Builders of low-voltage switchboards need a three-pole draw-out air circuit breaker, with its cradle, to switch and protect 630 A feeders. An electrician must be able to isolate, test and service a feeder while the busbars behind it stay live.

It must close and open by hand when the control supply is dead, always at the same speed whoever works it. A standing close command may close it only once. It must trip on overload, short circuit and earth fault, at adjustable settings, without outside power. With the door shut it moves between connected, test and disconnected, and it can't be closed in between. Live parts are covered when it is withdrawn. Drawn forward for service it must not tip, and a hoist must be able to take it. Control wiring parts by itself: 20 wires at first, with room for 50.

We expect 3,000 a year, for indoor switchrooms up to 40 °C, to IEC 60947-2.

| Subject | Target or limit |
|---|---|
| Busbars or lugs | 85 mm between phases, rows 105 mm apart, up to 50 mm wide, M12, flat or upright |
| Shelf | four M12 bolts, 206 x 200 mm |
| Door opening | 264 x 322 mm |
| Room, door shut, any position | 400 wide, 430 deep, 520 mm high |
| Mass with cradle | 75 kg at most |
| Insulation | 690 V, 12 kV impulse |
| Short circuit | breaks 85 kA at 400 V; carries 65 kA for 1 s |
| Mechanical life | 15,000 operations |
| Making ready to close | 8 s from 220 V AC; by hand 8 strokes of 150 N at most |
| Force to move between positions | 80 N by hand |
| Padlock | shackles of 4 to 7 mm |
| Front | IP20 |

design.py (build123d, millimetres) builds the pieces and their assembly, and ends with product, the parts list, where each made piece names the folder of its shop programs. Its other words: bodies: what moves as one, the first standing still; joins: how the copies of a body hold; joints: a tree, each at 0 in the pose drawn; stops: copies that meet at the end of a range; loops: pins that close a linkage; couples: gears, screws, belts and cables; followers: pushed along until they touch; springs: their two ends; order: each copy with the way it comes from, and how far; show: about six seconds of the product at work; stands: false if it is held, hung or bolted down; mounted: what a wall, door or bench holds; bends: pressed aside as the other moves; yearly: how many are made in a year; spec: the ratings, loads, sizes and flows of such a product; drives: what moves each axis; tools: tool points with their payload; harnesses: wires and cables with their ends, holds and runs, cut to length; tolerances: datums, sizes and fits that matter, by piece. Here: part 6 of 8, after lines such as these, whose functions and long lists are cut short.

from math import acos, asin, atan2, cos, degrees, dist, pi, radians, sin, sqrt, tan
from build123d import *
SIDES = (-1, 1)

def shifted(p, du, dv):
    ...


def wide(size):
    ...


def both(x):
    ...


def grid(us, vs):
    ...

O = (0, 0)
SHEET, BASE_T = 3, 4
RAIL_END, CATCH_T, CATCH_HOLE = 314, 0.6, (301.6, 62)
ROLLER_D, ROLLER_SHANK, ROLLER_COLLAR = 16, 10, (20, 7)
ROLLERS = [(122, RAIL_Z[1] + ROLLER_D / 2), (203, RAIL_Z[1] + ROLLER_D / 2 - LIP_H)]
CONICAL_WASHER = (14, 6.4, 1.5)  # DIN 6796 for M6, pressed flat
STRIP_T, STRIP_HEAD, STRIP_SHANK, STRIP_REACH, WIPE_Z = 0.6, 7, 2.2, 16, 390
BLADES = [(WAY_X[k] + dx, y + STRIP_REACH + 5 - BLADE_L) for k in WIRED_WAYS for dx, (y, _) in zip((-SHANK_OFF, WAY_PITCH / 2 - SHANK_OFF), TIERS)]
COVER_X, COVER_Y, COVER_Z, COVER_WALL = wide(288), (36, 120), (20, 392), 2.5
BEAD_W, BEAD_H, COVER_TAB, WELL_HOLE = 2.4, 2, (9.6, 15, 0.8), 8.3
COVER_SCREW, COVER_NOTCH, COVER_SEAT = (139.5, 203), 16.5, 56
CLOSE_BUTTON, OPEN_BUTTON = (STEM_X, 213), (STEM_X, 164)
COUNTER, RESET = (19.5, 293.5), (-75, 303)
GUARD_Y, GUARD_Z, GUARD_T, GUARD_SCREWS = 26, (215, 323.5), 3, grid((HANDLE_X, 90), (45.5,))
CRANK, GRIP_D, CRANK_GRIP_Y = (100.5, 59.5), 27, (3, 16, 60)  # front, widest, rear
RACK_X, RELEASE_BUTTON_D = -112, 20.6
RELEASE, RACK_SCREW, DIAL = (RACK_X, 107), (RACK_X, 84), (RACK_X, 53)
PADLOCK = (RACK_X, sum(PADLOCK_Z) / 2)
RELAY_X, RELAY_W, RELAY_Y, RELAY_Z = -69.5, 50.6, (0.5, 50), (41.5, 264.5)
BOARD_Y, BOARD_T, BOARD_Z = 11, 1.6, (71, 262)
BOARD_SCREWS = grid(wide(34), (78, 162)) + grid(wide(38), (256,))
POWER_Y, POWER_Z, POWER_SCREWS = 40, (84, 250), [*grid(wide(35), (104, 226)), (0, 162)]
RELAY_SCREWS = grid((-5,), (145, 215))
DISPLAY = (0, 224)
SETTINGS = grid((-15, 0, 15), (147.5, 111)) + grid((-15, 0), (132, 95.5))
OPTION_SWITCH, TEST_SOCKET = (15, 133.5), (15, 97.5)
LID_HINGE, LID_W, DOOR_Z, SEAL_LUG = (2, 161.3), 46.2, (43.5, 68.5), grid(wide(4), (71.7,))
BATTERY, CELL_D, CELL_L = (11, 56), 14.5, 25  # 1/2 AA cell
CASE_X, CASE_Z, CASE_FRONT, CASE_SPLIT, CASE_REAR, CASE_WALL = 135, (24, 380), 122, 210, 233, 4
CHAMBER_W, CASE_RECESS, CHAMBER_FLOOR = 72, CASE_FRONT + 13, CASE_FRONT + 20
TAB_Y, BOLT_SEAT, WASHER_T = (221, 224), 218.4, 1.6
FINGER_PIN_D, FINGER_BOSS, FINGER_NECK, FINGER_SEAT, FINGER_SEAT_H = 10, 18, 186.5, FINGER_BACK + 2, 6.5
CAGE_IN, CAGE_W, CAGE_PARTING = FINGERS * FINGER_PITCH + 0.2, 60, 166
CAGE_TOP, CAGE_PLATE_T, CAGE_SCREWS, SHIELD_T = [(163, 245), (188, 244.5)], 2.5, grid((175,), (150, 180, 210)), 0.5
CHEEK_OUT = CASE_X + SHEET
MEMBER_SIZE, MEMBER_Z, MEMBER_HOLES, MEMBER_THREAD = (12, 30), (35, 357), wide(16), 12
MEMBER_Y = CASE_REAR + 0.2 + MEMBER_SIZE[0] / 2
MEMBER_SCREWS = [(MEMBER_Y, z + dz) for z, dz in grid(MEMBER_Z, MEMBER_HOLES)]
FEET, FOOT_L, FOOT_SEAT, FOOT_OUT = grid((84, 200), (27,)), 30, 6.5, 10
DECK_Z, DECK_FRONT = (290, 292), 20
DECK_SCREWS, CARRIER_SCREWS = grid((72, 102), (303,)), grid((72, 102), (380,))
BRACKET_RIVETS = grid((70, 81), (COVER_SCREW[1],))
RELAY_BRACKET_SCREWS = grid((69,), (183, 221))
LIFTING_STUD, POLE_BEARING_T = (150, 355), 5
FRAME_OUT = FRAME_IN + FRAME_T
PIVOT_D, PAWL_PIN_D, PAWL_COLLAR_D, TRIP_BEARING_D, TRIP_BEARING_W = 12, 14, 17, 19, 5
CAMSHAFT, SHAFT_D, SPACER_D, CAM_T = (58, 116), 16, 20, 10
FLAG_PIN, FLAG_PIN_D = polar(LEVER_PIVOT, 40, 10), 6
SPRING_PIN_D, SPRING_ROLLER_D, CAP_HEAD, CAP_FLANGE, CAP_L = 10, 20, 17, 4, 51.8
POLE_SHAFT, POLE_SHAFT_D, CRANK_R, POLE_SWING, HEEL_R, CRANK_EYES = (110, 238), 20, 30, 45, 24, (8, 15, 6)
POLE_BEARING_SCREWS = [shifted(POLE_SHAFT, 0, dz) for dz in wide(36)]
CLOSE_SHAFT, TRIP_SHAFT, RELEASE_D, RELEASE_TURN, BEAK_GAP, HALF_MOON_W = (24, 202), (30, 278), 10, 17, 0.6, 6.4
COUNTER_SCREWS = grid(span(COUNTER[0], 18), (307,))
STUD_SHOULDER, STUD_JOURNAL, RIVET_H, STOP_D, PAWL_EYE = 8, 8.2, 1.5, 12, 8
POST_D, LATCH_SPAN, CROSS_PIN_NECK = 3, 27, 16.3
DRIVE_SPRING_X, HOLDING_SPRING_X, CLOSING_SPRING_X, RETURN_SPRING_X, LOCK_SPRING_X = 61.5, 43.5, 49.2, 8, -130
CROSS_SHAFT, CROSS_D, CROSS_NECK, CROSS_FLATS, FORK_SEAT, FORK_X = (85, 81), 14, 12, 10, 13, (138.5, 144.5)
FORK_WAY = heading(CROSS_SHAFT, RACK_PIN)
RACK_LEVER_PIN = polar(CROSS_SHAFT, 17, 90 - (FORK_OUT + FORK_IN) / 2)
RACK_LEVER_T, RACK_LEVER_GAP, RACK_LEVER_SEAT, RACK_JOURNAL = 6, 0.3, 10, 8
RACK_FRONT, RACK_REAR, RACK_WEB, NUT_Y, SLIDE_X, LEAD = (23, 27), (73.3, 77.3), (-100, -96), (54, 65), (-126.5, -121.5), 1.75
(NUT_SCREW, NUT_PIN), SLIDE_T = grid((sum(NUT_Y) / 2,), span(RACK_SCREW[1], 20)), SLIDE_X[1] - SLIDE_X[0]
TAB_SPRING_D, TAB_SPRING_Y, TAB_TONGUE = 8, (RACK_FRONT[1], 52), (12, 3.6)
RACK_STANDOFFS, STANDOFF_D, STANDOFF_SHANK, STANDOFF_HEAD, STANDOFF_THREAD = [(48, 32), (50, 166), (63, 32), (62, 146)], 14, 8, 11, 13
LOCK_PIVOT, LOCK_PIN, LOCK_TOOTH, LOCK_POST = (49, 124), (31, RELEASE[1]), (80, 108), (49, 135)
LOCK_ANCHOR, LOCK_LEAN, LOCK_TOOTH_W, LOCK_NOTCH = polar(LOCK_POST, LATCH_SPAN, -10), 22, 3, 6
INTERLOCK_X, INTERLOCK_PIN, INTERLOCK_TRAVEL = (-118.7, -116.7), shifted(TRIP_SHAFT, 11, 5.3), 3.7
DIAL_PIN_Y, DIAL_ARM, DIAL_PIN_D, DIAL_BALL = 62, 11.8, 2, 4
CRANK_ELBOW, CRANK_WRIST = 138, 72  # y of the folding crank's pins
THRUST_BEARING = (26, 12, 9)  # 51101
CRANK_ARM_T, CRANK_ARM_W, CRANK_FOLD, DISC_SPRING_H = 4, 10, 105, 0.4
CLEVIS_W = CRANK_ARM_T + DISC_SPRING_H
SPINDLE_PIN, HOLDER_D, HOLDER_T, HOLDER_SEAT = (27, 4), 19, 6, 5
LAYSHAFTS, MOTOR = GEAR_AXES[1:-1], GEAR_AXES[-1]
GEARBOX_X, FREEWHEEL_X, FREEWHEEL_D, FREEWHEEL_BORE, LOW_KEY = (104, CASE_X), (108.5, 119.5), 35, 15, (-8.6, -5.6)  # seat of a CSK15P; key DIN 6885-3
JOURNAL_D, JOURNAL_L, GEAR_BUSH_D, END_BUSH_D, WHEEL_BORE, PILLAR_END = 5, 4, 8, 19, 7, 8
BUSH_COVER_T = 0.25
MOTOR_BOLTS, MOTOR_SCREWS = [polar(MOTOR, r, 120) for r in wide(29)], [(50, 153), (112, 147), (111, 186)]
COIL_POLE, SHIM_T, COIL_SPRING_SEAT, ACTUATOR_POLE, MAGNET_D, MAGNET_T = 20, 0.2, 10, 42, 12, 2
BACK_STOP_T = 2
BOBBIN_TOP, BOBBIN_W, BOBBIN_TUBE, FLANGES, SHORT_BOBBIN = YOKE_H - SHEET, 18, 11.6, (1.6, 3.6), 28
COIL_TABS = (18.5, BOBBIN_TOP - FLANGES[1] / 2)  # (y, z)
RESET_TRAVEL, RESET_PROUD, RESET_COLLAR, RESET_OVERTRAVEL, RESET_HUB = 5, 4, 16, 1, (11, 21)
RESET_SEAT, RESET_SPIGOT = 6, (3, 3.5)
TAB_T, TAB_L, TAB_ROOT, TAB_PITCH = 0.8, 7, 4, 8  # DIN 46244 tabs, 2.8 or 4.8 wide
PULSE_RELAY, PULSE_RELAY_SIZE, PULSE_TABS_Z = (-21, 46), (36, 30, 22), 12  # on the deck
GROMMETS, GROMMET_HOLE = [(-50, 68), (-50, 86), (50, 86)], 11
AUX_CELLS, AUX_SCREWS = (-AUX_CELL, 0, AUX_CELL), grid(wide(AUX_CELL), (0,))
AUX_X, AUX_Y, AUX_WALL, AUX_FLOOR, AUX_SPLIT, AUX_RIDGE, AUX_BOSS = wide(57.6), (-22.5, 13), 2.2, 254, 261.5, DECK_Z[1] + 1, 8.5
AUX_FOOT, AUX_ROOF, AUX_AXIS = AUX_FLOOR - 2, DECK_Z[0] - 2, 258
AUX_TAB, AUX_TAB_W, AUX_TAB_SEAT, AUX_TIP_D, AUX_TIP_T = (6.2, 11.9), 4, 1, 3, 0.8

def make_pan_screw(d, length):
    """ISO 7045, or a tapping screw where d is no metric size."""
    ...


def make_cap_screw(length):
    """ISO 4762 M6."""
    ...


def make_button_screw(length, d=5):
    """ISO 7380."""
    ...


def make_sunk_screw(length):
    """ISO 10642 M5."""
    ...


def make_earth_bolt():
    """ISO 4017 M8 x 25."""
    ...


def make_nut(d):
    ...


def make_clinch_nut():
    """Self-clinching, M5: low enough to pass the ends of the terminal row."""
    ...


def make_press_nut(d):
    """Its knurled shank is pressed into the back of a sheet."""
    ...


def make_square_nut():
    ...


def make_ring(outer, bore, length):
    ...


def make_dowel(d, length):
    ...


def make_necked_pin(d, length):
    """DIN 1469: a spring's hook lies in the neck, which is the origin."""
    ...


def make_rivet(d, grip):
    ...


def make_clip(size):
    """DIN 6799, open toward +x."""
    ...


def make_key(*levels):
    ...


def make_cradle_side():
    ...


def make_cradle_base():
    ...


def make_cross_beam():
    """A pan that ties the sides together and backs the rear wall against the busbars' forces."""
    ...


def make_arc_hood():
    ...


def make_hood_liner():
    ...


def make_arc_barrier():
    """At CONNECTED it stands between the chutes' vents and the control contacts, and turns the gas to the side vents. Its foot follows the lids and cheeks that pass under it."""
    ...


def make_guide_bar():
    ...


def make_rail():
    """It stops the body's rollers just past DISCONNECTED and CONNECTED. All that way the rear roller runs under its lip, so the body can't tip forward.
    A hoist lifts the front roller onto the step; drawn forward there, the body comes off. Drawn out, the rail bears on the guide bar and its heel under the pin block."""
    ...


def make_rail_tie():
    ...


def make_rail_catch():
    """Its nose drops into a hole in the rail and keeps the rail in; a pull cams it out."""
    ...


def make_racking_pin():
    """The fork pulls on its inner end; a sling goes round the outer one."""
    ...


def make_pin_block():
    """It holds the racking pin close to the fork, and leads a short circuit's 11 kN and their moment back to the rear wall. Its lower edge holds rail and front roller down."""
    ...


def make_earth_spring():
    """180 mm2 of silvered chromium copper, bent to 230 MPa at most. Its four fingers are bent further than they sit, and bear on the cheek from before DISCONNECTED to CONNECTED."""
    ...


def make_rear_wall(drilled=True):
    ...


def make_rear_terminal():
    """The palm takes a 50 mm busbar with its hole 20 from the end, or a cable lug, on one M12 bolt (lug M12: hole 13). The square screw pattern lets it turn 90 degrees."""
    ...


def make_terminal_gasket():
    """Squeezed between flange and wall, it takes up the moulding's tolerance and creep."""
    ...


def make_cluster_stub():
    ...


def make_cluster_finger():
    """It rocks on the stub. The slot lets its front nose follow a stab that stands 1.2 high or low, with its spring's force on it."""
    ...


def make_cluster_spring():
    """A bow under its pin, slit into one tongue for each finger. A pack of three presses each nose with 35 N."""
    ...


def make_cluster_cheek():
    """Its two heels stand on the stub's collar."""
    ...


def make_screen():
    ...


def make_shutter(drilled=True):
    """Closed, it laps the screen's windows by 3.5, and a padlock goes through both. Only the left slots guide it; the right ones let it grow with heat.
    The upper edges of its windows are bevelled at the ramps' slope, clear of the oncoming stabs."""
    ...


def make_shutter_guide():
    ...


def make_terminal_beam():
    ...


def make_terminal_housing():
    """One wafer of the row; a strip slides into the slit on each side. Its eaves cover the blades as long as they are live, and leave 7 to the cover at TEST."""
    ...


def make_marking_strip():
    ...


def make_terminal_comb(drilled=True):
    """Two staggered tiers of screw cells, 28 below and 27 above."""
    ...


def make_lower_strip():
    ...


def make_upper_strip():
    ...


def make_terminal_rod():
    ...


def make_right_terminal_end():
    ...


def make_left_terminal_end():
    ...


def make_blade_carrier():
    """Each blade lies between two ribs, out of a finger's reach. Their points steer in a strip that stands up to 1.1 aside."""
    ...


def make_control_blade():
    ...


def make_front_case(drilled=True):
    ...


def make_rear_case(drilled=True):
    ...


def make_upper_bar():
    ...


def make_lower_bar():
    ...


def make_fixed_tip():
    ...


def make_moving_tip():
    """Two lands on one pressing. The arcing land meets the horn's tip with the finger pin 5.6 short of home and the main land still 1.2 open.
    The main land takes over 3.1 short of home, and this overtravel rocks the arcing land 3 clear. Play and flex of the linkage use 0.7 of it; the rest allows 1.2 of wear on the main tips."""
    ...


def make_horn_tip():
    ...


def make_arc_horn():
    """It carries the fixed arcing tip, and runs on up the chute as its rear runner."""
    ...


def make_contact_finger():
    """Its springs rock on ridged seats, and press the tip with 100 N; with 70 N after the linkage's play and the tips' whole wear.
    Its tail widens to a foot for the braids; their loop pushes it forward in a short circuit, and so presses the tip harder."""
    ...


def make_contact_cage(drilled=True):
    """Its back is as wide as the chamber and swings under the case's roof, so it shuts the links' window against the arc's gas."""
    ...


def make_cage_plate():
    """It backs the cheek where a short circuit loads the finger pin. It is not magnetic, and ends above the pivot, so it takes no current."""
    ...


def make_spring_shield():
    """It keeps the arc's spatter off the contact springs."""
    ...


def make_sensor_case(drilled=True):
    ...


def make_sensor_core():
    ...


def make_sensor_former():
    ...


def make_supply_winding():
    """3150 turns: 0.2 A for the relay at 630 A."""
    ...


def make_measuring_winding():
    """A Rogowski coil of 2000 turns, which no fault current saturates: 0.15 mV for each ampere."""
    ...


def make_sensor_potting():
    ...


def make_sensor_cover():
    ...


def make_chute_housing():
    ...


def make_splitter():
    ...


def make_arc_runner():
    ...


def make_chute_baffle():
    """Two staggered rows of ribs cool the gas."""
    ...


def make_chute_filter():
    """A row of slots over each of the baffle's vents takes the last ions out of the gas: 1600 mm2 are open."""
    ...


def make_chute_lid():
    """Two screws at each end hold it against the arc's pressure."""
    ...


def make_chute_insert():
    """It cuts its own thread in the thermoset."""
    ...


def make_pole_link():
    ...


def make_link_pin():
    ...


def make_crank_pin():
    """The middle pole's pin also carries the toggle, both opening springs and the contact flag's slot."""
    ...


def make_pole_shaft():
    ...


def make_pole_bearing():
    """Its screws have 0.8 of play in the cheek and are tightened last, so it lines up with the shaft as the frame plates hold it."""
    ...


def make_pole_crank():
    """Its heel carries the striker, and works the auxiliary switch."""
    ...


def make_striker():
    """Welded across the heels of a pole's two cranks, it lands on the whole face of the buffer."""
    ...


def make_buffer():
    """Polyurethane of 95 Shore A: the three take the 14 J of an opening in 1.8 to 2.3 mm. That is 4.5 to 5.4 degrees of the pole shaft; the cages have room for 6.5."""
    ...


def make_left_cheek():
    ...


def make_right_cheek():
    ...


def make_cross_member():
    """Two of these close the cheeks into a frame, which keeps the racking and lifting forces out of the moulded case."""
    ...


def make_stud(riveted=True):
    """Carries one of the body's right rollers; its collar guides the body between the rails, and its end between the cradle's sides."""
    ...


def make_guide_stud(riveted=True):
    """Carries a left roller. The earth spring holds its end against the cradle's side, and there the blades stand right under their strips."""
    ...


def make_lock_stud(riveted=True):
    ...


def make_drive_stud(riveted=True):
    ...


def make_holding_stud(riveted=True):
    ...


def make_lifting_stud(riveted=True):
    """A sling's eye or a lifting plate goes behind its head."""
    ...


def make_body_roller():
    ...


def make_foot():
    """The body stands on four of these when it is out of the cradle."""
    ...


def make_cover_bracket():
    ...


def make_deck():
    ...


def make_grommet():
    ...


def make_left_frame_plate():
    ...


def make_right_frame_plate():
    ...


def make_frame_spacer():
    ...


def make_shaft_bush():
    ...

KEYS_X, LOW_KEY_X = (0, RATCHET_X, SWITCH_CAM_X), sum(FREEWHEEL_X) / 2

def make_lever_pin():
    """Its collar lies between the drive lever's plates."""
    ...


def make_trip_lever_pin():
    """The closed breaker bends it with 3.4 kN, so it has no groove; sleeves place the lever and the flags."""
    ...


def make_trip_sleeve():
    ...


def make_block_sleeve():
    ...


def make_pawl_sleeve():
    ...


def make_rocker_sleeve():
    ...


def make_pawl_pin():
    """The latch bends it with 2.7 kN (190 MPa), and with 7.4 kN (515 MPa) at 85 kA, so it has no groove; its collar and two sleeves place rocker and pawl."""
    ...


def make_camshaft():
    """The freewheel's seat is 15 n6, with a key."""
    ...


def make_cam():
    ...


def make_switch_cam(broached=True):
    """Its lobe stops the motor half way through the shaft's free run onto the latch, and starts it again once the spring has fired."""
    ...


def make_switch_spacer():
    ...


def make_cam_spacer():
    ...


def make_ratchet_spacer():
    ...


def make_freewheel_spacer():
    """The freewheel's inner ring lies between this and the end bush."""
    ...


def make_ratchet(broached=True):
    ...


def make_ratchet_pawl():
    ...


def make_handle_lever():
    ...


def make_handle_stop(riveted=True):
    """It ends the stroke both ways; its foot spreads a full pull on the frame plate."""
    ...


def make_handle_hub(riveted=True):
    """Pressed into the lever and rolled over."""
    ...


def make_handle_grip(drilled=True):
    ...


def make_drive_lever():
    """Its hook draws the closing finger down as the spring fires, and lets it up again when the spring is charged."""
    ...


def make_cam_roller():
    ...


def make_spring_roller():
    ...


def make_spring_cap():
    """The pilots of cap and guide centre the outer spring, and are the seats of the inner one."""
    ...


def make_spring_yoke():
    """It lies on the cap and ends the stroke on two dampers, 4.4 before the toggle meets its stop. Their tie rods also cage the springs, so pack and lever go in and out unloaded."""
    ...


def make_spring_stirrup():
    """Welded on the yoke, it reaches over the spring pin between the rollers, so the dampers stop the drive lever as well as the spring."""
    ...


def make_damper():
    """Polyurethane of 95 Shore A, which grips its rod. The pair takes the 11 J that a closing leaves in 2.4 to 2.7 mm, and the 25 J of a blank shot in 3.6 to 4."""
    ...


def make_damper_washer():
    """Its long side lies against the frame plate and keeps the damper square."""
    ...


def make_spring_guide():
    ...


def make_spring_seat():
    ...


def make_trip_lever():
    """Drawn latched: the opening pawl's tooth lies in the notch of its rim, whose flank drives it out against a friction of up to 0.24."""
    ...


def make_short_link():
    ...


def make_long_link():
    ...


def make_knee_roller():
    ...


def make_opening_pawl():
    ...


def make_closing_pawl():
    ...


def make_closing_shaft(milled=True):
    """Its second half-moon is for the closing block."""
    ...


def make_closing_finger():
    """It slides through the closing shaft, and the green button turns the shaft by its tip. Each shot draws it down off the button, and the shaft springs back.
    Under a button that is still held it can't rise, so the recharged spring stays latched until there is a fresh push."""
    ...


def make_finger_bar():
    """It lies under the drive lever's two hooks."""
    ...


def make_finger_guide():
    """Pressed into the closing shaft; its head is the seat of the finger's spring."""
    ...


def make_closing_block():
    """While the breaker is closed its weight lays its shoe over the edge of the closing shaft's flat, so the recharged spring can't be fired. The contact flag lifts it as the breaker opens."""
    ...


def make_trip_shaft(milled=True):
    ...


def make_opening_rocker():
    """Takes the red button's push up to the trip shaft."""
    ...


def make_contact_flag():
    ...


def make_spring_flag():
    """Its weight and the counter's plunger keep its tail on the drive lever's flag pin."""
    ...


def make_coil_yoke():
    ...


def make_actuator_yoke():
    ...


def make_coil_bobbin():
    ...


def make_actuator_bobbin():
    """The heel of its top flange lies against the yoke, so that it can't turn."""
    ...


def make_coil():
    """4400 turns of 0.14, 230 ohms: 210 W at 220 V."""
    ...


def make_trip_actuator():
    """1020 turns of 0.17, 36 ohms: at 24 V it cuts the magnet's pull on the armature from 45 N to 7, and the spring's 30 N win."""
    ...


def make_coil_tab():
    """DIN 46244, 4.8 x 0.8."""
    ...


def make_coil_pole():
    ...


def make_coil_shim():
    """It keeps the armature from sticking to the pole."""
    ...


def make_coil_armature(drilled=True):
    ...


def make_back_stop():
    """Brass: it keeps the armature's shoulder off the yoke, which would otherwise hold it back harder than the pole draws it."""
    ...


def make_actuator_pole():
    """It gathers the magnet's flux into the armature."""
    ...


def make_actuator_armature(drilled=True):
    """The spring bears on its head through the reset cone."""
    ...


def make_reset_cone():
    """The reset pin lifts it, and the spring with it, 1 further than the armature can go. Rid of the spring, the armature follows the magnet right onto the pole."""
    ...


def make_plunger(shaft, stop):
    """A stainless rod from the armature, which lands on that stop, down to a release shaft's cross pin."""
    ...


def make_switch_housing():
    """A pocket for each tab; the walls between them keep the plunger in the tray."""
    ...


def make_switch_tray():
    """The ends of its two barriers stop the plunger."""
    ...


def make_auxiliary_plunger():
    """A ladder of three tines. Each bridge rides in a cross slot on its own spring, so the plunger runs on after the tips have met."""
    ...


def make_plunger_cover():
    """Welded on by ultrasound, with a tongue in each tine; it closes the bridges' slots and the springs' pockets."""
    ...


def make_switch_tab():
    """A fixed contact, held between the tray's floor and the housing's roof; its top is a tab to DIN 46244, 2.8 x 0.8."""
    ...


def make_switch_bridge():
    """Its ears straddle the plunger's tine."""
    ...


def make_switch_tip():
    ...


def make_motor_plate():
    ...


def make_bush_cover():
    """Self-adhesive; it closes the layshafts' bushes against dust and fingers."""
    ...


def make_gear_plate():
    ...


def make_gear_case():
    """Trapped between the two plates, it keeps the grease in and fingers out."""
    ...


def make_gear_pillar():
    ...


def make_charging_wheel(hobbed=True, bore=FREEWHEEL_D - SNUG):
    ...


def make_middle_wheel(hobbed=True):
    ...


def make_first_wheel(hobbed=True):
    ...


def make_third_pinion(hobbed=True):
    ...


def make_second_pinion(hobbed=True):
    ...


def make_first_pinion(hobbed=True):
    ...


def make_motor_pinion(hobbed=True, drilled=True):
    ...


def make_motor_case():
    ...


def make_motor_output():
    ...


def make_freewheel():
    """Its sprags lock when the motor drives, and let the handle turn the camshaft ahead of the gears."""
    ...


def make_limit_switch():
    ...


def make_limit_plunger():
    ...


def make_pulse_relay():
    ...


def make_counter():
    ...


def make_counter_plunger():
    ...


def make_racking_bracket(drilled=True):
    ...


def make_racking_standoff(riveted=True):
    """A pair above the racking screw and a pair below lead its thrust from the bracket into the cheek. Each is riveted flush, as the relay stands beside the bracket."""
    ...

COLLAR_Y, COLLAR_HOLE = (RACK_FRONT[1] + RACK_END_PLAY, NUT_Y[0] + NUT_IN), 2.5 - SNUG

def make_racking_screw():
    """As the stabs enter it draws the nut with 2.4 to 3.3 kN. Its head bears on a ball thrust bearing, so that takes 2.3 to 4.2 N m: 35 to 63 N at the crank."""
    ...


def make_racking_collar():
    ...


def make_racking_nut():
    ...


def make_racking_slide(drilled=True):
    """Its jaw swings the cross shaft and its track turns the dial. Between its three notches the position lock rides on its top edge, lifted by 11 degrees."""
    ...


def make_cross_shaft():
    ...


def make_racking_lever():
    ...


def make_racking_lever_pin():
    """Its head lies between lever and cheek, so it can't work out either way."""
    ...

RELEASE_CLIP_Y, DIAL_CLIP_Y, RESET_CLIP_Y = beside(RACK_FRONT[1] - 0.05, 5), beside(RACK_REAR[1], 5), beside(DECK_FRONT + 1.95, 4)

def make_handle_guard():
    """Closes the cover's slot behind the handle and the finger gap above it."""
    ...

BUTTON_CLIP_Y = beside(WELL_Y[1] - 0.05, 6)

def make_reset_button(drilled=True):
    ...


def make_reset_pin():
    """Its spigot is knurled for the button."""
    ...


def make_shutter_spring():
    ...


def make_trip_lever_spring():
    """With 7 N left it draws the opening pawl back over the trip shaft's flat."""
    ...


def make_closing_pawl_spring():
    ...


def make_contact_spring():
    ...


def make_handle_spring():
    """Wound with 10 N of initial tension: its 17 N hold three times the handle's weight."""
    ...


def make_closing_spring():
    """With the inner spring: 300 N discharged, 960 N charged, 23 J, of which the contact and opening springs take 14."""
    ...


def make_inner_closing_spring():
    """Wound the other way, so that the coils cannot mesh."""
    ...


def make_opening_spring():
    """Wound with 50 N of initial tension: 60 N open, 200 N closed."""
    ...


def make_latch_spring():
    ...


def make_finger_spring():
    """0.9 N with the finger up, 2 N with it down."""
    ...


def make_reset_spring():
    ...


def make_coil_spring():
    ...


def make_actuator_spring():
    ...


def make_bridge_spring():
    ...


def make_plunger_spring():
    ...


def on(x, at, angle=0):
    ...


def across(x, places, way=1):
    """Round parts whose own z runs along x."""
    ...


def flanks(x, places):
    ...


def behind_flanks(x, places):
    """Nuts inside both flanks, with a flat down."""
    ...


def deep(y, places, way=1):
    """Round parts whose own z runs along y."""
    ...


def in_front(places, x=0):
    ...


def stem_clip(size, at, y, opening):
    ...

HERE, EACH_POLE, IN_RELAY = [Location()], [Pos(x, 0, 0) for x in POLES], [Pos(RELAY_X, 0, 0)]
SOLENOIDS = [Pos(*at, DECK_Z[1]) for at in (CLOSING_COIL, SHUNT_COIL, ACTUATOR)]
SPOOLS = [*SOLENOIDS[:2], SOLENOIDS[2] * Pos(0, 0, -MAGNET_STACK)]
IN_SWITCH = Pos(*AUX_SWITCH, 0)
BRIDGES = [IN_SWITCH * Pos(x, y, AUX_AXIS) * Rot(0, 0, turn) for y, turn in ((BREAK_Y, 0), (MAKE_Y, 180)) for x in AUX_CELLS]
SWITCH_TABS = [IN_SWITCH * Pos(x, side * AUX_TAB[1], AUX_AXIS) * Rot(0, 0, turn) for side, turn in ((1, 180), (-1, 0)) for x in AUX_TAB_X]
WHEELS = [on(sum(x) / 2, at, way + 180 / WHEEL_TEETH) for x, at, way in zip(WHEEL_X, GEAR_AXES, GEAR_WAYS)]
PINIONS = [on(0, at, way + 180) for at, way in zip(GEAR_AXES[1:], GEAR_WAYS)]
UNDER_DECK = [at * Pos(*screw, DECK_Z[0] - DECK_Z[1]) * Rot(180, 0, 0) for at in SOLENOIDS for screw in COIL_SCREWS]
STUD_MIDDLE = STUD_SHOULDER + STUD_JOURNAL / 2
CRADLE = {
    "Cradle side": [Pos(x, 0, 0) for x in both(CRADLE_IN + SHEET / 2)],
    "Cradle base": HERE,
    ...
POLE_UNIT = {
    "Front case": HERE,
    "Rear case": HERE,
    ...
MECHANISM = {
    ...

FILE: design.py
    "Motor bolt": across(GEARBOX_X[0] + SHEET, MOTOR_BOLTS),
    "Motor plate": [Pos(GEARBOX_X[0] + SHEET / 2, 0, 0)],
    "Bush cover": [Pos(GEARBOX_X[0] - BUSH_COVER_T / 2, 0, 0)],
    "Gear plate": [Pos(GEARBOX_X[1] - SHEET / 2, 0, 0)],
    "Gear case": HERE,
    "Gear pillar": [on(0, at) for at in MOTOR_SCREWS],
    "Gear bush": across(GEARBOX_X[0], LAYSHAFTS) + across(CASE_X, LAYSHAFTS, -1),
    "End bush": across(FREEWHEEL_X[1] + 0.1, [CAMSHAFT]),
    "Motor pinion": PINIONS[3:],
    "First wheel": WHEELS[3:],
    "First pinion": PINIONS[2:3],
    "Middle wheel": WHEELS[1:3],
    "Second pinion": PINIONS[1:2],
    "Third pinion": PINIONS[:1],
    "Charging wheel": WHEELS[:1],
    "Freewheel": [on(0, CAMSHAFT)],
    "Low key": [on(LOW_KEY_X, CAMSHAFT)],
}
CHASSIS = {
    "Left cheek": HERE,
    "Right cheek": HERE,
    "Cross member": [on(0, at) for at in grid((MEMBER_Y,), MEMBER_Z)],
    "Member screw": flanks(CHEEK_OUT, MEMBER_SCREWS),
    "Pole bearing": [on(x, POLE_SHAFT) for x in both(CASE_X - POLE_BEARING_T / 2)],
    "Pole bearing screw": flanks(CHEEK_OUT, POLE_BEARING_SCREWS),
    "Body roller": [on(x, at) for x in both(CHEEK_OUT + ROLLER_COLLAR[1] + STUD_JOURNAL / 2) for at in ROLLERS],
    "Lifting stud": flanks(CHEEK_OUT, [LIFTING_STUD]),
    "Foot": [Pos(s * CASE_X, *at) * Rot(0, 0, 90 - 90 * s) for s in SIDES for at in FEET],
    "Foot screw": flanks(CASE_X + FOOT_SEAT, FEET),
    "Cover bracket": [Pos(s * CASE_X, 0, COVER_SCREW[1]) * Rot(0, 90 - 90 * s, 0) for s in SIDES],
    "Bracket rivet": flanks(CHEEK_OUT, BRACKET_RIVETS),
    "Deck": HERE,
    "Deck screw": flanks(CHEEK_OUT, DECK_SCREWS),
    "Deck nut": behind_flanks(CASE_X - 2, DECK_SCREWS),
    "Grommet": [Pos(*at, DECK_Z[0]) for at in GROMMETS],
    "Closing coil": SOLENOIDS[:1],
    "Closing plunger": SOLENOIDS[:1],
    "Shunt coil": SOLENOIDS[1:2],
    "Shunt plunger": SOLENOIDS[1:2],
    "Trip actuator": SPOOLS[2:],
    "Actuator plunger": SOLENOIDS[2:],
    "Coil yoke": SOLENOIDS[:2],
    "Coil bobbin": SOLENOIDS[:2],
    "Coil pole": SOLENOIDS[:2],
    "Coil shim": [at * Pos(0, 0, COIL_POLE - SHIM_T) for at in SOLENOIDS[:2]],
    "Coil armature": SOLENOIDS[:2],
    "Back stop": [at * Pos(0, 0, BOBBIN_TOP - BACK_STOP_T) for at in SOLENOIDS[:2]],
    "Coil spring": [at * Pos(0, 0, COIL_SPRING_SEAT) for at in SOLENOIDS[:2]],
    "Actuator yoke": SOLENOIDS[2:],
    "Actuator bobbin": SPOOLS[2:],
    "Actuator pole": SOLENOIDS[2:],
    "Actuator armature": SOLENOIDS[2:],
    "Reset cone": SOLENOIDS[2:],
    "Actuator spring": [SOLENOIDS[2] * Pos(0, 0, RESET_COLLAR)],
    "Actuator magnet": [SOLENOIDS[2] * Pos(0, 0, BOBBIN_TOP - MAGNET_T)],
    "Coil tab": [at * Pos(x, *COIL_TABS) for at in SPOOLS for x in wide(TAB_PITCH)],
    "Coil washer": UNDER_DECK,
    "Coil screw": [at * Pos(0, 0, 0.5) for at in UNDER_DECK],
    "Switch housing": [IN_SWITCH],
    "Switch tray": [IN_SWITCH],
    "Auxiliary plunger": [IN_SWITCH],
    "Plunger cover": [IN_SWITCH],
    "Switch tab": SWITCH_TABS,
    "Switch bridge": BRIDGES,
    "Switch tip": SWITCH_TABS + [at * Pos(x, 0, 0) for at in BRIDGES for x in both(AUX_TAB[0])],
    "Bridge spring": [at * deep(-TAB_T / 2, [O], -1)[0] for at in BRIDGES],
    "Plunger spring": [IN_SWITCH * at for at in deep(AUX_Y[0], grid(AUX_CELLS, (AUX_AXIS,)))],
    "Switch screw": [IN_SWITCH * Pos(*at, AUX_FOOT) * Rot(180, 0, 0) for at in AUX_SCREWS],
    "Switch nut": [IN_SWITCH * Pos(*at, DECK_Z[1]) for at in AUX_SCREWS],
    "Pulse relay": [Pos(*PULSE_RELAY, DECK_Z[1])],
    "Pulse relay screw": [Pos(*PULSE_RELAY, DECK_Z[1] + PULSE_RELAY_SIZE[2])],
    "Pulse relay nut": [Pos(*PULSE_RELAY, DECK_Z[0]) * Rot(180, 0, 0)],
    "Handle guard": HERE,
    "Guard screw": [Pos(*at, DECK_Z[1] + GUARD_T) for at in GUARD_SCREWS],
    "Counter": in_front([COUNTER]),
    "Counter plunger": in_front([COUNTER]),
    "Counter screw": deep(DECK_FRONT - 2, COUNTER_SCREWS, -1),
    "Reset button": in_front([RESET]),
    "Reset pin": in_front([RESET]),
    "Reset spring": deep(RESET_SEAT, [RESET]),
    "Reset clip": [stem_clip(4, RESET, RESET_CLIP_Y, (0, 0, -1))],
    "Blade carrier": HERE,
    "Control blade": [Pos(x, y, WIPE_Z) for x, y in BLADES],
    "Carrier screw": flanks(CHEEK_OUT, CARRIER_SCREWS),
}
RACKING = {
    "Racking bracket": HERE,
    "Racking standoff": across(RACK_WEB[0], RACK_STANDOFFS, -1),
    "Standoff screw": across(-CHEEK_OUT, RACK_STANDOFFS, -1),
    "Racking screw": in_front([RACK_SCREW]),
    "Thrust bearing": deep(RACK_FRONT[0], [RACK_SCREW], -1),
    "Racking collar": in_front([RACK_SCREW]),
    "Collar pin": [Pos(RACK_X, sum(COLLAR_Y) / 2, RACK_SCREW[1] - 9)],
    "Racking nut": in_front([RACK_SCREW]),
    "Racking slide": [Pos(sum(SLIDE_X) / 2, 0, 0)],
    "Slide screw": across(SLIDE_X[0], [NUT_SCREW], -1),
    "Slide pin": across(SLIDE_X[0], [NUT_PIN]),
    "Cross shaft": [on(0, CROSS_SHAFT, FORK_WAY)],
    "Racking lever": [on(SLIDE_X[0] - RACK_LEVER_GAP - RACK_LEVER_T / 2, CROSS_SHAFT)],
    "Racking lever pin": across(SLIDE_X[0] - RACK_LEVER_GAP, [RACK_LEVER_PIN]),
    "Racking fork": [on(x, CROSS_SHAFT, FORK_WAY) for x in wide(sum(FORK_X))],
    "Position lock": [on(STUD_MIDDLE - CASE_X, LOCK_PIVOT)],
    "Lock pin": across(STUD_SHOULDER + 0.1 - CASE_X, [LOCK_PIN]),
    "Lock post": across(LOCK_SPRING_X, [LOCK_POST], -1),
    "Lock anchor": across(LOCK_SPRING_X, [LOCK_ANCHOR]),
    "Interlock slide": [Pos(sum(INTERLOCK_X) / 2, 0, 0)],
    "Interlock pin": across(INTERLOCK_X[0], [INTERLOCK_PIN]),
    "Release button": in_front([RELEASE]),
    "Release spring": deep(2, [RELEASE]),
    "Stem clip": [stem_clip(5, RELEASE, RELEASE_CLIP_Y, (1, 0, 0)), stem_clip(5, DIAL, DIAL_CLIP_Y, (0, 0, 1))],
    "Position dial": in_front([DIAL]),
    "Dial pin": [Pos(RACK_X - DIAL_ARM, DIAL_PIN_Y, DIAL[1])],
    "Padlock tab": [Pos(RACK_X, 0, 0)],
    "Tab spring": deep(TAB_SPRING_Y[0], [PADLOCK]),
    "Crank grip": in_front([CRANK]),
    "Crank spindle": in_front([CRANK]),
    "Spindle pin": across(CRANK[0] - 11, [shifted(SPINDLE_PIN, 0, CRANK[1])]),
    "Crank arm": in_front([CRANK], -DISC_SPRING_H / 2),
    "Crank rod": in_front([CRANK]),
    "Folding pin": across(CRANK[0] - 6, grid((CRANK_WRIST, CRANK_ELBOW), CRANK[1:])),
    "Crank washer": across(CRANK[0] + CRANK_ARM_T - CLEVIS_W / 2, grid((CRANK_WRIST, CRANK_ELBOW), CRANK[1:])),
    "Crank holder": deep(CHAMBER_FLOOR + HOLDER_SEAT, [CRANK]),
}
FRONT = {
    "Front cover": HERE,
    "Rating label": HERE,
    "Cover washer": deep(COVER_SEAT - COVER_WALL, grid(both(COVER_SCREW[0]), COVER_SCREW[1:]), -1),
    "Cover screw": deep(COVER_SEAT - COVER_WALL - COVER_TAB[2], grid(both(COVER_SCREW[0]), COVER_SCREW[1:]), -1),
    "Cover nut": [at * Rot(0, 0, 30) for at in deep(COVER_SEAT + 2, grid(both(COVER_SCREW[0]), COVER_SCREW[1:]))],
    "Close button": in_front([CLOSE_BUTTON]),
    "Open button": in_front([OPEN_BUTTON]),
    "Button spring": deep(3.5, [CLOSE_BUTTON, OPEN_BUTTON]),
    "Button clip": [stem_clip(6, at, BUTTON_CLIP_Y, (1, 0, 0)) for at in (CLOSE_BUTTON, OPEN_BUTTON)],
    "Relay case": IN_RELAY,
    "Relay back": IN_RELAY,
    "Relay board": [Pos(RELAY_X, BOARD_Y + BOARD_T, 0) * Rot(90, 0, 0)],
    "Power board": [Pos(RELAY_X, POWER_Y, 0) * Rot(90, 0, 0)],
    "Power board screw": [IN_RELAY[0] * at for at in deep(POWER_Y - BOARD_T, POWER_SCREWS, -1)],
    "Relay case screw": [IN_RELAY[0] * at for at in deep(BOARD_Y + BOARD_T + 2, BOARD_SCREWS)],
    "Display": in_front([DISPLAY], RELAY_X),
    "Keypad": IN_RELAY,
    "Light guide": IN_RELAY,
    "Setting switch": in_front(SETTINGS, RELAY_X),
    "Setting rotor": in_front(SETTINGS, RELAY_X),
    "Option switch": in_front([OPTION_SWITCH], RELAY_X),
    "Test socket": in_front([TEST_SOCKET], RELAY_X),
    "Dial lid": [on(RELAY_X, LID_HINGE)],
    "Battery door": IN_RELAY,
    "Battery": [on(RELAY_X, BATTERY)],
    "Battery contact": [Pos(RELAY_X, 0, BATTERY[1]) * Rot(0, turn, 0) for turn in (0, 180)],
    "Relay bracket": HERE,
    "Relay screw": [IN_RELAY[0] * at for at in deep(RELAY_Y[1] + 2, RELAY_SCREWS)],
    "Relay bracket screw": across(-FRAME_OUT - 2, RELAY_BRACKET_SCREWS, -1),
}
BREAKER = {**POLE_UNIT, **MECHANISM, **CHASSIS, **RACKING, **FRONT}
PLACES = {**CRADLE, **BREAKER}


def placed(name, piece):
    return [place * piece for place in PLACES[name]]


if __name__ == "__main__":
    assembly = Compound(children=[
        *placed("Cradle side", make_cradle_side()),  # Cradle side
        *placed("Cradle base", make_cradle_base()),  # Cradle base
        *placed("Base screw", make_pan_screw(6, 12)),  # Base screw
        *placed("Base nut", make_press_nut(6)),  # Base nut
        *placed("Arc hood", make_arc_hood()),  # Arc hood
        *placed("Hood liner", make_hood_liner()),  # Hood liner
        *placed("Liner rivet", make_rivet(4, 5)),  # Liner rivet
        *placed("Arc barrier", make_arc_barrier()),  # Arc barrier
        *placed("Barrier screw", make_pan_screw(4.2, 16)),  # Barrier screw
        *placed("Hood screw", make_pan_screw(5, 10)),  # Hood screw
        *placed("Hood nut", make_press_nut(5)),  # Hood nut
        *placed("Guide bar", make_guide_bar()),  # Guide bar
        *placed("Guide screw", make_pan_screw(5, 12)),  # Guide screw
        *placed("Rail", make_rail()),  # Rail
        *placed("Rail tie", make_rail_tie()),  # Rail tie
        *placed("Tie screw", make_button_screw(16, 4)),  # Tie screw
        *placed("Rail stop", make_cap_screw(8)),  # Rail stop
        *placed("Rail catch", make_rail_catch()),  # Rail catch
        *placed("Catch rivet", make_rivet(3, SHEET + CATCH_T)),  # Catch rivet
        *placed("Racking pin", make_racking_pin()),  # Racking pin
        *placed("Pin block", make_pin_block()),  # Pin block
        *placed("Block screw", make_button_screw(12, 6)),  # Block screw
        *placed("Earth spring", make_earth_spring()),  # Earth spring
        *placed("Earth bolt", make_earth_bolt()),  # Earth bolt
        *placed("Earth nut", make_nut(8)),  # Earth nut
        *placed("Earth screw", make_pan_screw(4, 6)),  # Earth screw
        *placed("Rear wall", make_rear_wall()),  # Rear wall
        *placed("Wall screw", make_pan_screw(4.8, 16)),  # Wall screw
        *placed("Cross beam", make_cross_beam()),  # Cross beam
        *placed("Cross beam screw", make_pan_screw(5, 8)),  # Cross beam screw
        *placed("Rear terminal", make_rear_terminal()),  # Rear terminal
        *placed("Terminal gasket", make_terminal_gasket()),  # Terminal gasket
        *placed("Terminal washer", make_ring(*CONICAL_WASHER)),  # Terminal washer
        *placed("Terminal screw", make_button_screw(16, 6)),  # Terminal screw
        *placed("Cluster stub", make_cluster_stub()),  # Cluster stub
        *placed("Cluster finger", make_cluster_finger()),  # Cluster finger

        *placed("Cluster spring", make_cluster_spring()),  # Cluster spring
        *placed("Cluster cheek", make_cluster_cheek()),  # Cluster cheek
        *placed("Cluster pin", make_dowel(4, 45)),  # Cluster pin
        *placed("Screen", make_screen()),  # Screen
        *placed("Shutter", make_shutter()),  # Shutter
        *placed("Shutter guide", make_shutter_guide()),  # Shutter guide
        *placed("Shutter screw", make_pan_screw(4.2, 16)),  # Shutter screw
        *placed("Shutter axle", make_dowel(POST_D, 18)),  # Shutter axle
        *placed("Shutter roller", make_ring(10, 3, 4)),  # Shutter roller
        *placed("Shutter anchor", make_dowel(3, 16)),  # Shutter anchor
        *placed("Shutter spring", make_shutter_spring()),  # Shutter spring
        *placed("Terminal beam", make_terminal_beam()),  # Terminal beam
        *placed("Beam washer", make_ring(10, 5.3, 1)),  # Beam washer
        *placed("Beam screw", make_pan_screw(5, 8)),  # Beam screw
        *placed("Beam nut", make_clinch_nut()),  # Beam nut
        *placed("Terminal housing", make_terminal_housing()),  # Terminal housing
        *placed("Marking strip", make_marking_strip()),  # Marking strip
        *placed("Terminal comb", make_terminal_comb()),  # Terminal comb
        *placed("Lower strip", make_lower_strip()),  # Lower strip
        *placed("Upper strip", make_upper_strip()),  # Upper strip
        *placed("Control screw", make_pan_screw(3, 5)),  # Control screw
        *placed("Control nut", make_square_nut()),  # Control nut
        *placed("Comb screw", make_pan_screw(2.9, 9.5)),  # Comb screw
        *placed("Terminal rod", make_terminal_rod()),  # Terminal rod
        *placed("Left terminal end", make_left_terminal_end()),  # Left terminal end
        *placed("Right terminal end", make_right_terminal_end()),  # Right terminal end
        *placed("End flange screw", make_pan_screw(4, 8)),  # End flange screw
        *placed("End block screw", make_pan_screw(3, 30)),  # End block screw
        *placed("Front case", make_front_case()),  # Front case
        *placed("Rear case", make_rear_case()),  # Rear case
        *placed("Case bolt", make_cap_screw(110)),  # Case bolt
        *placed("Case nut", make_nut(6)),  # Case nut
        *placed("Bolt washer", make_ring(12, 6.4, WASHER_T)),  # Bolt washer
        *placed("Upper bar", make_upper_bar()),  # Upper bar
        *placed("Lower bar", make_lower_bar()),  # Lower bar
        *placed("Bar screw", make_cap_screw(20)),  # Bar screw
        *placed("Fixed tip", make_fixed_tip()),  # Fixed tip
        *placed("Arc horn", make_arc_horn()),  # Arc horn
        *placed("Horn tip", make_horn_tip()),  # Horn tip
        *placed("Contact cage", make_contact_cage()),  # Contact cage
        *placed("Cage plate", make_cage_plate()),  # Cage plate
        *placed("Cage screw", make_pan_screw(3.5, 9.5)),  # Cage screw
        *placed("Spring shield", make_spring_shield()),  # Spring shield
        *placed("Cage pivot", make_dowel(8, 60)),  # Cage pivot
        *placed("Finger pin", make_dowel(FINGER_PIN_D, CAGE_W + 2 * CAGE_PLATE_T)),  # Finger pin
        *placed("Contact finger", make_contact_finger()),  # Contact finger
        *placed("Moving tip", make_moving_tip()),  # Moving tip
        *placed("Contact spring", make_contact_spring()),  # Contact spring
        *placed("Sensor case", make_sensor_case()),  # Sensor case
        *placed("Sensor core", make_sensor_core()),  # Sensor core
        *placed("Supply winding", make_supply_winding()),  # Supply winding
        *placed("Sensor former", make_sensor_former()),  # Sensor former
        *placed("Measuring winding", make_measuring_winding()),  # Measuring winding
        *placed("Sensor pin", make_dowel(1, 8)),  # Sensor pin
        *placed("Sensor potting", make_sensor_potting()),  # Sensor potting
        *placed("Sensor cover", make_sensor_cover()),  # Sensor cover
        *placed("Sensor screw", make_pan_screw(2.9, 13)),  # Sensor screw
        *placed("Chute housing", make_chute_housing()),  # Chute housing
        *placed("Splitter", make_splitter()),  # Splitter
        *placed("Arc runner", make_arc_runner()),  # Arc runner
        *placed("Chute baffle", make_chute_baffle()),  # Chute baffle
        *placed("Chute filter", make_chute_filter()),  # Chute filter
        *placed("Chute lid", make_chute_lid()),  # Chute lid
        *placed("Chute insert", make_chute_insert()),  # Chute insert
        *placed("Chute screw", make_pan_screw(4, 12)),  # Chute screw
        *placed("Pole link", make_pole_link()),  # Pole link
        *placed("Cage pin", make_link_pin()),  # Cage pin
        *placed("Cage clip", make_clip(6)),  # Cage clip
        *placed("Outer crank pin", make_link_pin()),  # Outer crank pin
        *placed("Crank pin", make_crank_pin()),  # Crank pin
        *placed("Crank clip", make_clip(6)),  # Crank clip
        *placed("Pole shaft", make_pole_shaft()),  # Pole shaft
        *placed("Pole crank", make_pole_crank()),  # Pole crank
        *placed("Striker", make_striker()),  # Striker
        *placed("Buffer", make_buffer()),  # Buffer
        *placed("Left frame plate", make_left_frame_plate()),  # Left frame plate
        *placed("Right frame plate", make_right_frame_plate()),  # Right frame plate
        *placed("Frame spacer", make_frame_spacer()),  # Frame spacer
        *placed("Frame screw", make_button_screw(12)),  # Frame screw
        *placed("Shaft bush", make_shaft_bush()),  # Shaft bush
        *placed("Camshaft", make_camshaft()),  # Camshaft
        *placed("Key", make_key()),  # Key
        *placed("Camshaft clip", make_clip(12)),  # Camshaft clip
        *placed("Cam", make_cam()),  # Cam
        *placed("Cam spacer", make_cam_spacer()),  # Cam spacer
        *placed("Switch cam", make_switch_cam()),  # Switch cam
        *placed("Switch spacer", make_switch_spacer()),  # Switch spacer
        *placed("Ratchet spacer", make_ratchet_spacer()),  # Ratchet spacer
        *placed("Freewheel spacer", make_freewheel_spacer()),  # Freewheel spacer
        *placed("Ratchet", make_ratchet()),  # Ratchet
        *placed("Stop pin", make_dowel(8, 18)),  # Stop pin
        *placed("Ratchet pawl", make_ratchet_pawl()),  # Ratchet pawl
        *placed("Stud", make_stud()),  # Stud
        *placed("Guide stud", make_guide_stud()),  # Guide stud
        *placed("Drive stud", make_drive_stud()),  # Drive stud
        *placed("Holding stud", make_holding_stud()),  # Holding stud
        *placed("Lock stud", make_lock_stud()),  # Lock stud
        *placed("Stud clip", make_clip(6)),  # Stud clip
        *placed("Handle lever", make_handle_lever()),  # Handle lever
        *placed("Handle hub", make_handle_hub()),  # Handle hub
        *placed("Handle grip", make_handle_grip()),  # Handle grip
        *placed("Grip pin", make_dowel(4, 22)),  # Grip pin
        *placed("Handle stop", make_handle_stop()),  # Handle stop
        *placed("Handle anchor", make_necked_pin(6, 50)),  # Handle anchor
        *placed("Handle post", make_necked_pin(POST_D, 16)),  # Handle post
        *placed("Pawl anchor", make_necked_pin(POST_D, 12)),  # Pawl anchor
        *placed("Handle spring", make_handle_spring()),  # Handle spring
        *placed("Drive lever", make_drive_lever()),  # Drive lever
        *placed("Lever pin", make_lever_pin()),  # Lever pin
        *placed("Lever clip", make_clip(8)),  # Lever clip
        *placed("Cam roller", make_cam_roller()),  # Cam roller
        *placed("Roller pin", make_dowel(8, 26)),  # Roller pin
        *placed("Spring pin", make_dowel(SPRING_PIN_D, 26)),  # Spring pin
        *placed("Flag pin", make_dowel(FLAG_PIN_D, 24)),  # Flag pin
        *placed("Spring roller", make_spring_roller()),  # Spring roller
        *placed("Spring cap", make_spring_cap()),  # Spring cap
        *placed("Spring yoke", make_spring_yoke()),  # Spring yoke
        *placed("Spring stirrup", make_spring_stirrup()),  # Spring stirrup
        *placed("Damper", make_damper()),  # Damper
        *placed("Damper washer", make_damper_washer()),  # Damper washer
        *placed("Tie rod", make_cap_screw(140)),  # Tie rod
        *placed("Tie rod nut", make_nut(6)),  # Tie rod nut
        *placed("Spring guide", make_spring_guide()),  # Spring guide
        *placed("Spring seat", make_spring_seat()),  # Spring seat
        *placed("Closing spring", make_closing_spring()),  # Closing spring
        *placed("Inner closing spring", make_inner_closing_spring()),  # Inner closing spring
        *placed("Trip lever", make_trip_lever()),  # Trip lever
        *placed("Trip lever pin", make_trip_lever_pin()),  # Trip lever pin
        *placed("Trip sleeve", make_trip_sleeve()),  # Trip sleeve
        *placed("Block sleeve", make_block_sleeve()),  # Block sleeve
        *placed("Toggle stop", make_dowel(6, 16)),  # Toggle stop
        *placed("Short link", make_short_link()),  # Short link
        *placed("Long link", make_long_link()),  # Long link
        *placed("Hanger pin", make_dowel(8, 16)),  # Hanger pin
        *placed("Knee pin", make_link_pin()),  # Knee pin
        *placed("Knee roller", make_knee_roller()),  # Knee roller
        *placed("Toggle clip", make_clip(6)),  # Toggle clip
        *placed("Opening spring", make_opening_spring()),  # Opening spring
        *placed("Opening pawl", make_opening_pawl()),  # Opening pawl
        *placed("Pawl pin", make_pawl_pin()),  # Pawl pin
        *placed("Pawl sleeve", make_pawl_sleeve()),  # Pawl sleeve
        *placed("Rocker sleeve", make_rocker_sleeve()),  # Rocker sleeve
        *placed("Closing pawl", make_closing_pawl()),  # Closing pawl
        *placed("Closing shaft", make_closing_shaft()),  # Closing shaft
        *placed("Closing finger", make_closing_finger()),  # Closing finger
        *placed("Finger bar", make_finger_bar()),  # Finger bar
        *placed("Finger guide", make_finger_guide()),  # Finger guide
        *placed("Finger spring", make_finger_spring()),  # Finger spring
        *placed("Closing block", make_closing_block()),  # Closing block
        *placed("Trip shaft", make_trip_shaft()),  # Trip shaft
        *placed("Trip bearing", make_ring(TRIP_BEARING_D, RELEASE_D, TRIP_BEARING_W)),  # Trip bearing
        *placed("Release clip", make_clip(8)),  # Release clip
        *placed("Short cross pin", make_dowel(4, 18)),  # Short cross pin
        *placed("Long cross pin", make_necked_pin(4, 24)),  # Long cross pin
        *placed("Opening rocker", make_opening_rocker()),  # Opening rocker
        *placed("Pawl post", make_necked_pin(POST_D, 12)),  # Pawl post
        *placed("Frame post", make_necked_pin(POST_D, 16)),  # Frame post
        *placed("Holding anchor", make_necked_pin(POST_D, 10)),  # Holding anchor
        *placed("Pawl stop", make_dowel(POST_D, 10)),  # Pawl stop
        *placed("Latch spring", make_latch_spring()),  # Latch spring
        *placed("Trip lever spring", make_trip_lever_spring()),  # Trip lever spring
        *placed("Closing pawl spring", make_closing_pawl_spring()),  # Closing pawl spring
        *placed("Contact flag", make_contact_flag()),  # Contact flag
        *placed("Spring flag", make_spring_flag()),  # Spring flag
        *placed("Limit switch", make_limit_switch()),  # Limit switch
        *placed("Limit plunger", make_limit_plunger()),  # Limit plunger
        *placed("Limit screw", make_pan_screw(3, 14)),  # Limit screw
        *placed("Motor case", make_motor_case()),  # Motor case
        *placed("Motor output", make_motor_output()),  # Motor output
        *placed("Motor screw", make_button_screw(12)),  # Motor screw
        *placed("Motor bolt", make_pan_screw(4, 8)),  # Motor bolt
        *placed("Motor plate", make_motor_plate()),  # Motor plate
        *placed("Bush cover", make_bush_cover()),  # Bush cover
        *placed("Gear plate", make_gear_plate()),  # Gear plate
        *placed("Gear case", make_gear_case()),  # Gear case
        *placed("Gear pillar", make_gear_pillar()),  # Gear pillar
        *placed("Gear bush", make_ring(GEAR_BUSH_D, JOURNAL_D, JOURNAL_L)),  # Gear bush
        *placed("End bush", make_ring(END_BUSH_D, FREEWHEEL_BORE, 15)),  # End bush
        *placed("Motor pinion", make_motor_pinion()),  # Motor pinion
        *placed("First wheel", make_first_wheel()),  # First wheel
        *placed("First pinion", make_first_pinion()),  # First pinion
        *placed("Middle wheel", make_middle_wheel()),  # Middle wheel
        *placed("Second pinion", make_second_pinion()),  # Second pinion
        *placed("Third pinion", make_third_pinion()),  # Third pinion
        *placed("Charging wheel", make_charging_wheel()),  # Charging wheel
        *placed("Freewheel", make_freewheel()),  # Freewheel
        *placed("Low key", make_key(LOW_KEY)),  # Low key
        *placed("Left cheek", make_left_cheek()),  # Left cheek
        *placed("Right cheek", make_right_cheek()),  # Right cheek
        *placed("Cross member", make_cross_member()),  # Cross member
        *placed("Member screw", make_button_screw(12, 6)),  # Member screw
        *placed("Pole bearing", make_pole_bearing()),  # Pole bearing
        *placed("Pole bearing screw", make_button_screw(8)),  # Pole bearing screw
        *placed("Body roller", make_body_roller()),  # Body roller
        *placed("Lifting stud", make_lifting_stud()),  # Lifting stud
        *placed("Foot", make_foot()),  # Foot
        *placed("Foot screw", make_pan_screw(4, 6)),  # Foot screw
        *placed("Cover bracket", make_cover_bracket()),  # Cover bracket
        *placed("Bracket rivet", make_rivet(4, 5)),  # Bracket rivet
        *placed("Deck", make_deck()),  # Deck
        *placed("Deck screw", make_pan_screw(4, 8)),  # Deck screw
        *placed("Deck nut", make_press_nut(4)),  # Deck nut
        *placed("Grommet", make_grommet()),  # Grommet
        *placed("Closing coil", make_coil()),  # Closing coil
        *placed("Closing plunger", make_plunger(CLOSE_SHAFT, COIL_POLE)),  # Closing plunger
        *placed("Shunt coil", make_coil()),  # Shunt coil
        *placed("Shunt plunger", make_plunger(TRIP_SHAFT, COIL_POLE)),  # Shunt plunger
        *placed("Trip actuator", make_trip_actuator()),  # Trip actuator
        *placed("Actuator plunger", make_plunger(TRIP_SHAFT, SHEET)),  # Actuator plunger
        *placed("Coil yoke", make_coil_yoke()),  # Coil yoke
        *placed("Coil bobbin", make_coil_bobbin()),  # Coil bobbin
        *placed("Coil pole", make_coil_pole()),  # Coil pole
        *placed("Coil shim", make_coil_shim()),  # Coil shim
        *placed("Coil armature", make_coil_armature()),  # Coil armature
        *placed("Back stop", make_back_stop()),  # Back stop
        *placed("Coil spring", make_coil_spring()),  # Coil spring
        *placed("Actuator yoke", make_actuator_yoke()),  # Actuator yoke
        *placed("Actuator bobbin", make_actuator_bobbin()),  # Actuator bobbin
        *placed("Actuator pole", make_actuator_pole()),  # Actuator pole
        *placed("Actuator armature", make_actuator_armature()),  # Actuator armature
        *placed("Reset cone", make_reset_cone()),  # Reset cone
        *placed("Actuator spring", make_actuator_spring()),  # Actuator spring
        *placed("Actuator magnet", make_dowel(MAGNET_D, MAGNET_T)),  # Actuator magnet
        *placed("Coil tab", make_coil_tab()),  # Coil tab
        *placed("Coil washer", make_ring(7, 3.2, 0.5)),  # Coil washer
        *placed("Coil screw", make_pan_screw(3, 5)),  # Coil screw
        *placed("Switch housing", make_switch_housing()),  # Switch housing
        *placed("Switch tray", make_switch_tray()),  # Switch tray
        *placed("Auxiliary plunger", make_auxiliary_plunger()),  # Auxiliary plunger
        *placed("Plunger cover", make_plunger_cover()),  # Plunger cover
        *placed("Switch tab", make_switch_tab()),  # Switch tab
        *placed("Switch bridge", make_switch_bridge()),  # Switch bridge
        *placed("Switch tip", make_switch_tip()),  # Switch tip
        *placed("Bridge spring", make_bridge_spring()),  # Bridge spring
        *placed("Plunger spring", make_plunger_spring()),  # Plunger spring
        *placed("Switch screw", make_pan_screw(4, 45)),  # Switch screw
        *placed("Switch nut", make_nut(4)),  # Switch nut
        *placed("Pulse relay", make_pulse_relay()),  # Pulse relay
        *placed("Pulse relay screw", make_pan_screw(4, 30)),  # Pulse relay screw
        *placed("Pulse relay nut", make_nut(4)),  # Pulse relay nut
        *placed("Handle guard", make_handle_guard()),  # Handle guard
        *placed("Guard screw", make_pan_screw(3, 5)),  # Guard screw
        *placed("Counter", make_counter()),  # Counter
        *placed("Counter plunger", make_counter_plunger()),  # Counter plunger
        *placed("Counter screw", make_pan_screw(3, 5)),  # Counter screw
        *placed("Reset button", make_reset_button()),  # Reset button
        *placed("Reset pin", make_reset_pin()),  # Reset pin
        *placed("Reset spring", make_reset_spring()),  # Reset spring
        *placed("Reset clip", make_clip(4)),  # Reset clip
        *placed("Blade carrier", make_blade_carrier()),  # Blade carrier
        *placed("Control blade", make_control_blade()),  # Control blade
        *placed("Carrier screw", make_pan_screw(3.5, 13)),  # Carrier screw
        *placed("Racking bracket", make_racking_bracket()),  # Racking bracket
        *placed("Racking standoff", make_racking_standoff()),  # Racking standoff
        *placed("Standoff screw", make_button_screw(12, 6)),  # Standoff screw
        *placed("Racking screw", make_racking_screw()),  # Racking screw
        *placed("Thrust bearing", make_ring(*THRUST_BEARING)),  # Thrust bearing
        *placed("Racking collar", make_racking_collar()),  # Racking collar
        *placed("Collar pin", make_dowel(2.5, 18)),  # Collar pin
        *placed("Racking nut", make_racking_nut()),  # Racking nut
        *placed("Racking slide", make_racking_slide()),  # Racking slide
        *placed("Slide screw", make_sunk_screw(12)),  # Slide screw
        *placed("Slide pin", make_dowel(5, 20)),  # Slide pin
        *placed("Cross shaft", make_cross_shaft()),  # Cross shaft
        *placed("Racking lever", make_racking_lever()),  # Racking lever
        *placed("Racking lever pin", make_racking_lever_pin()),  # Racking lever pin
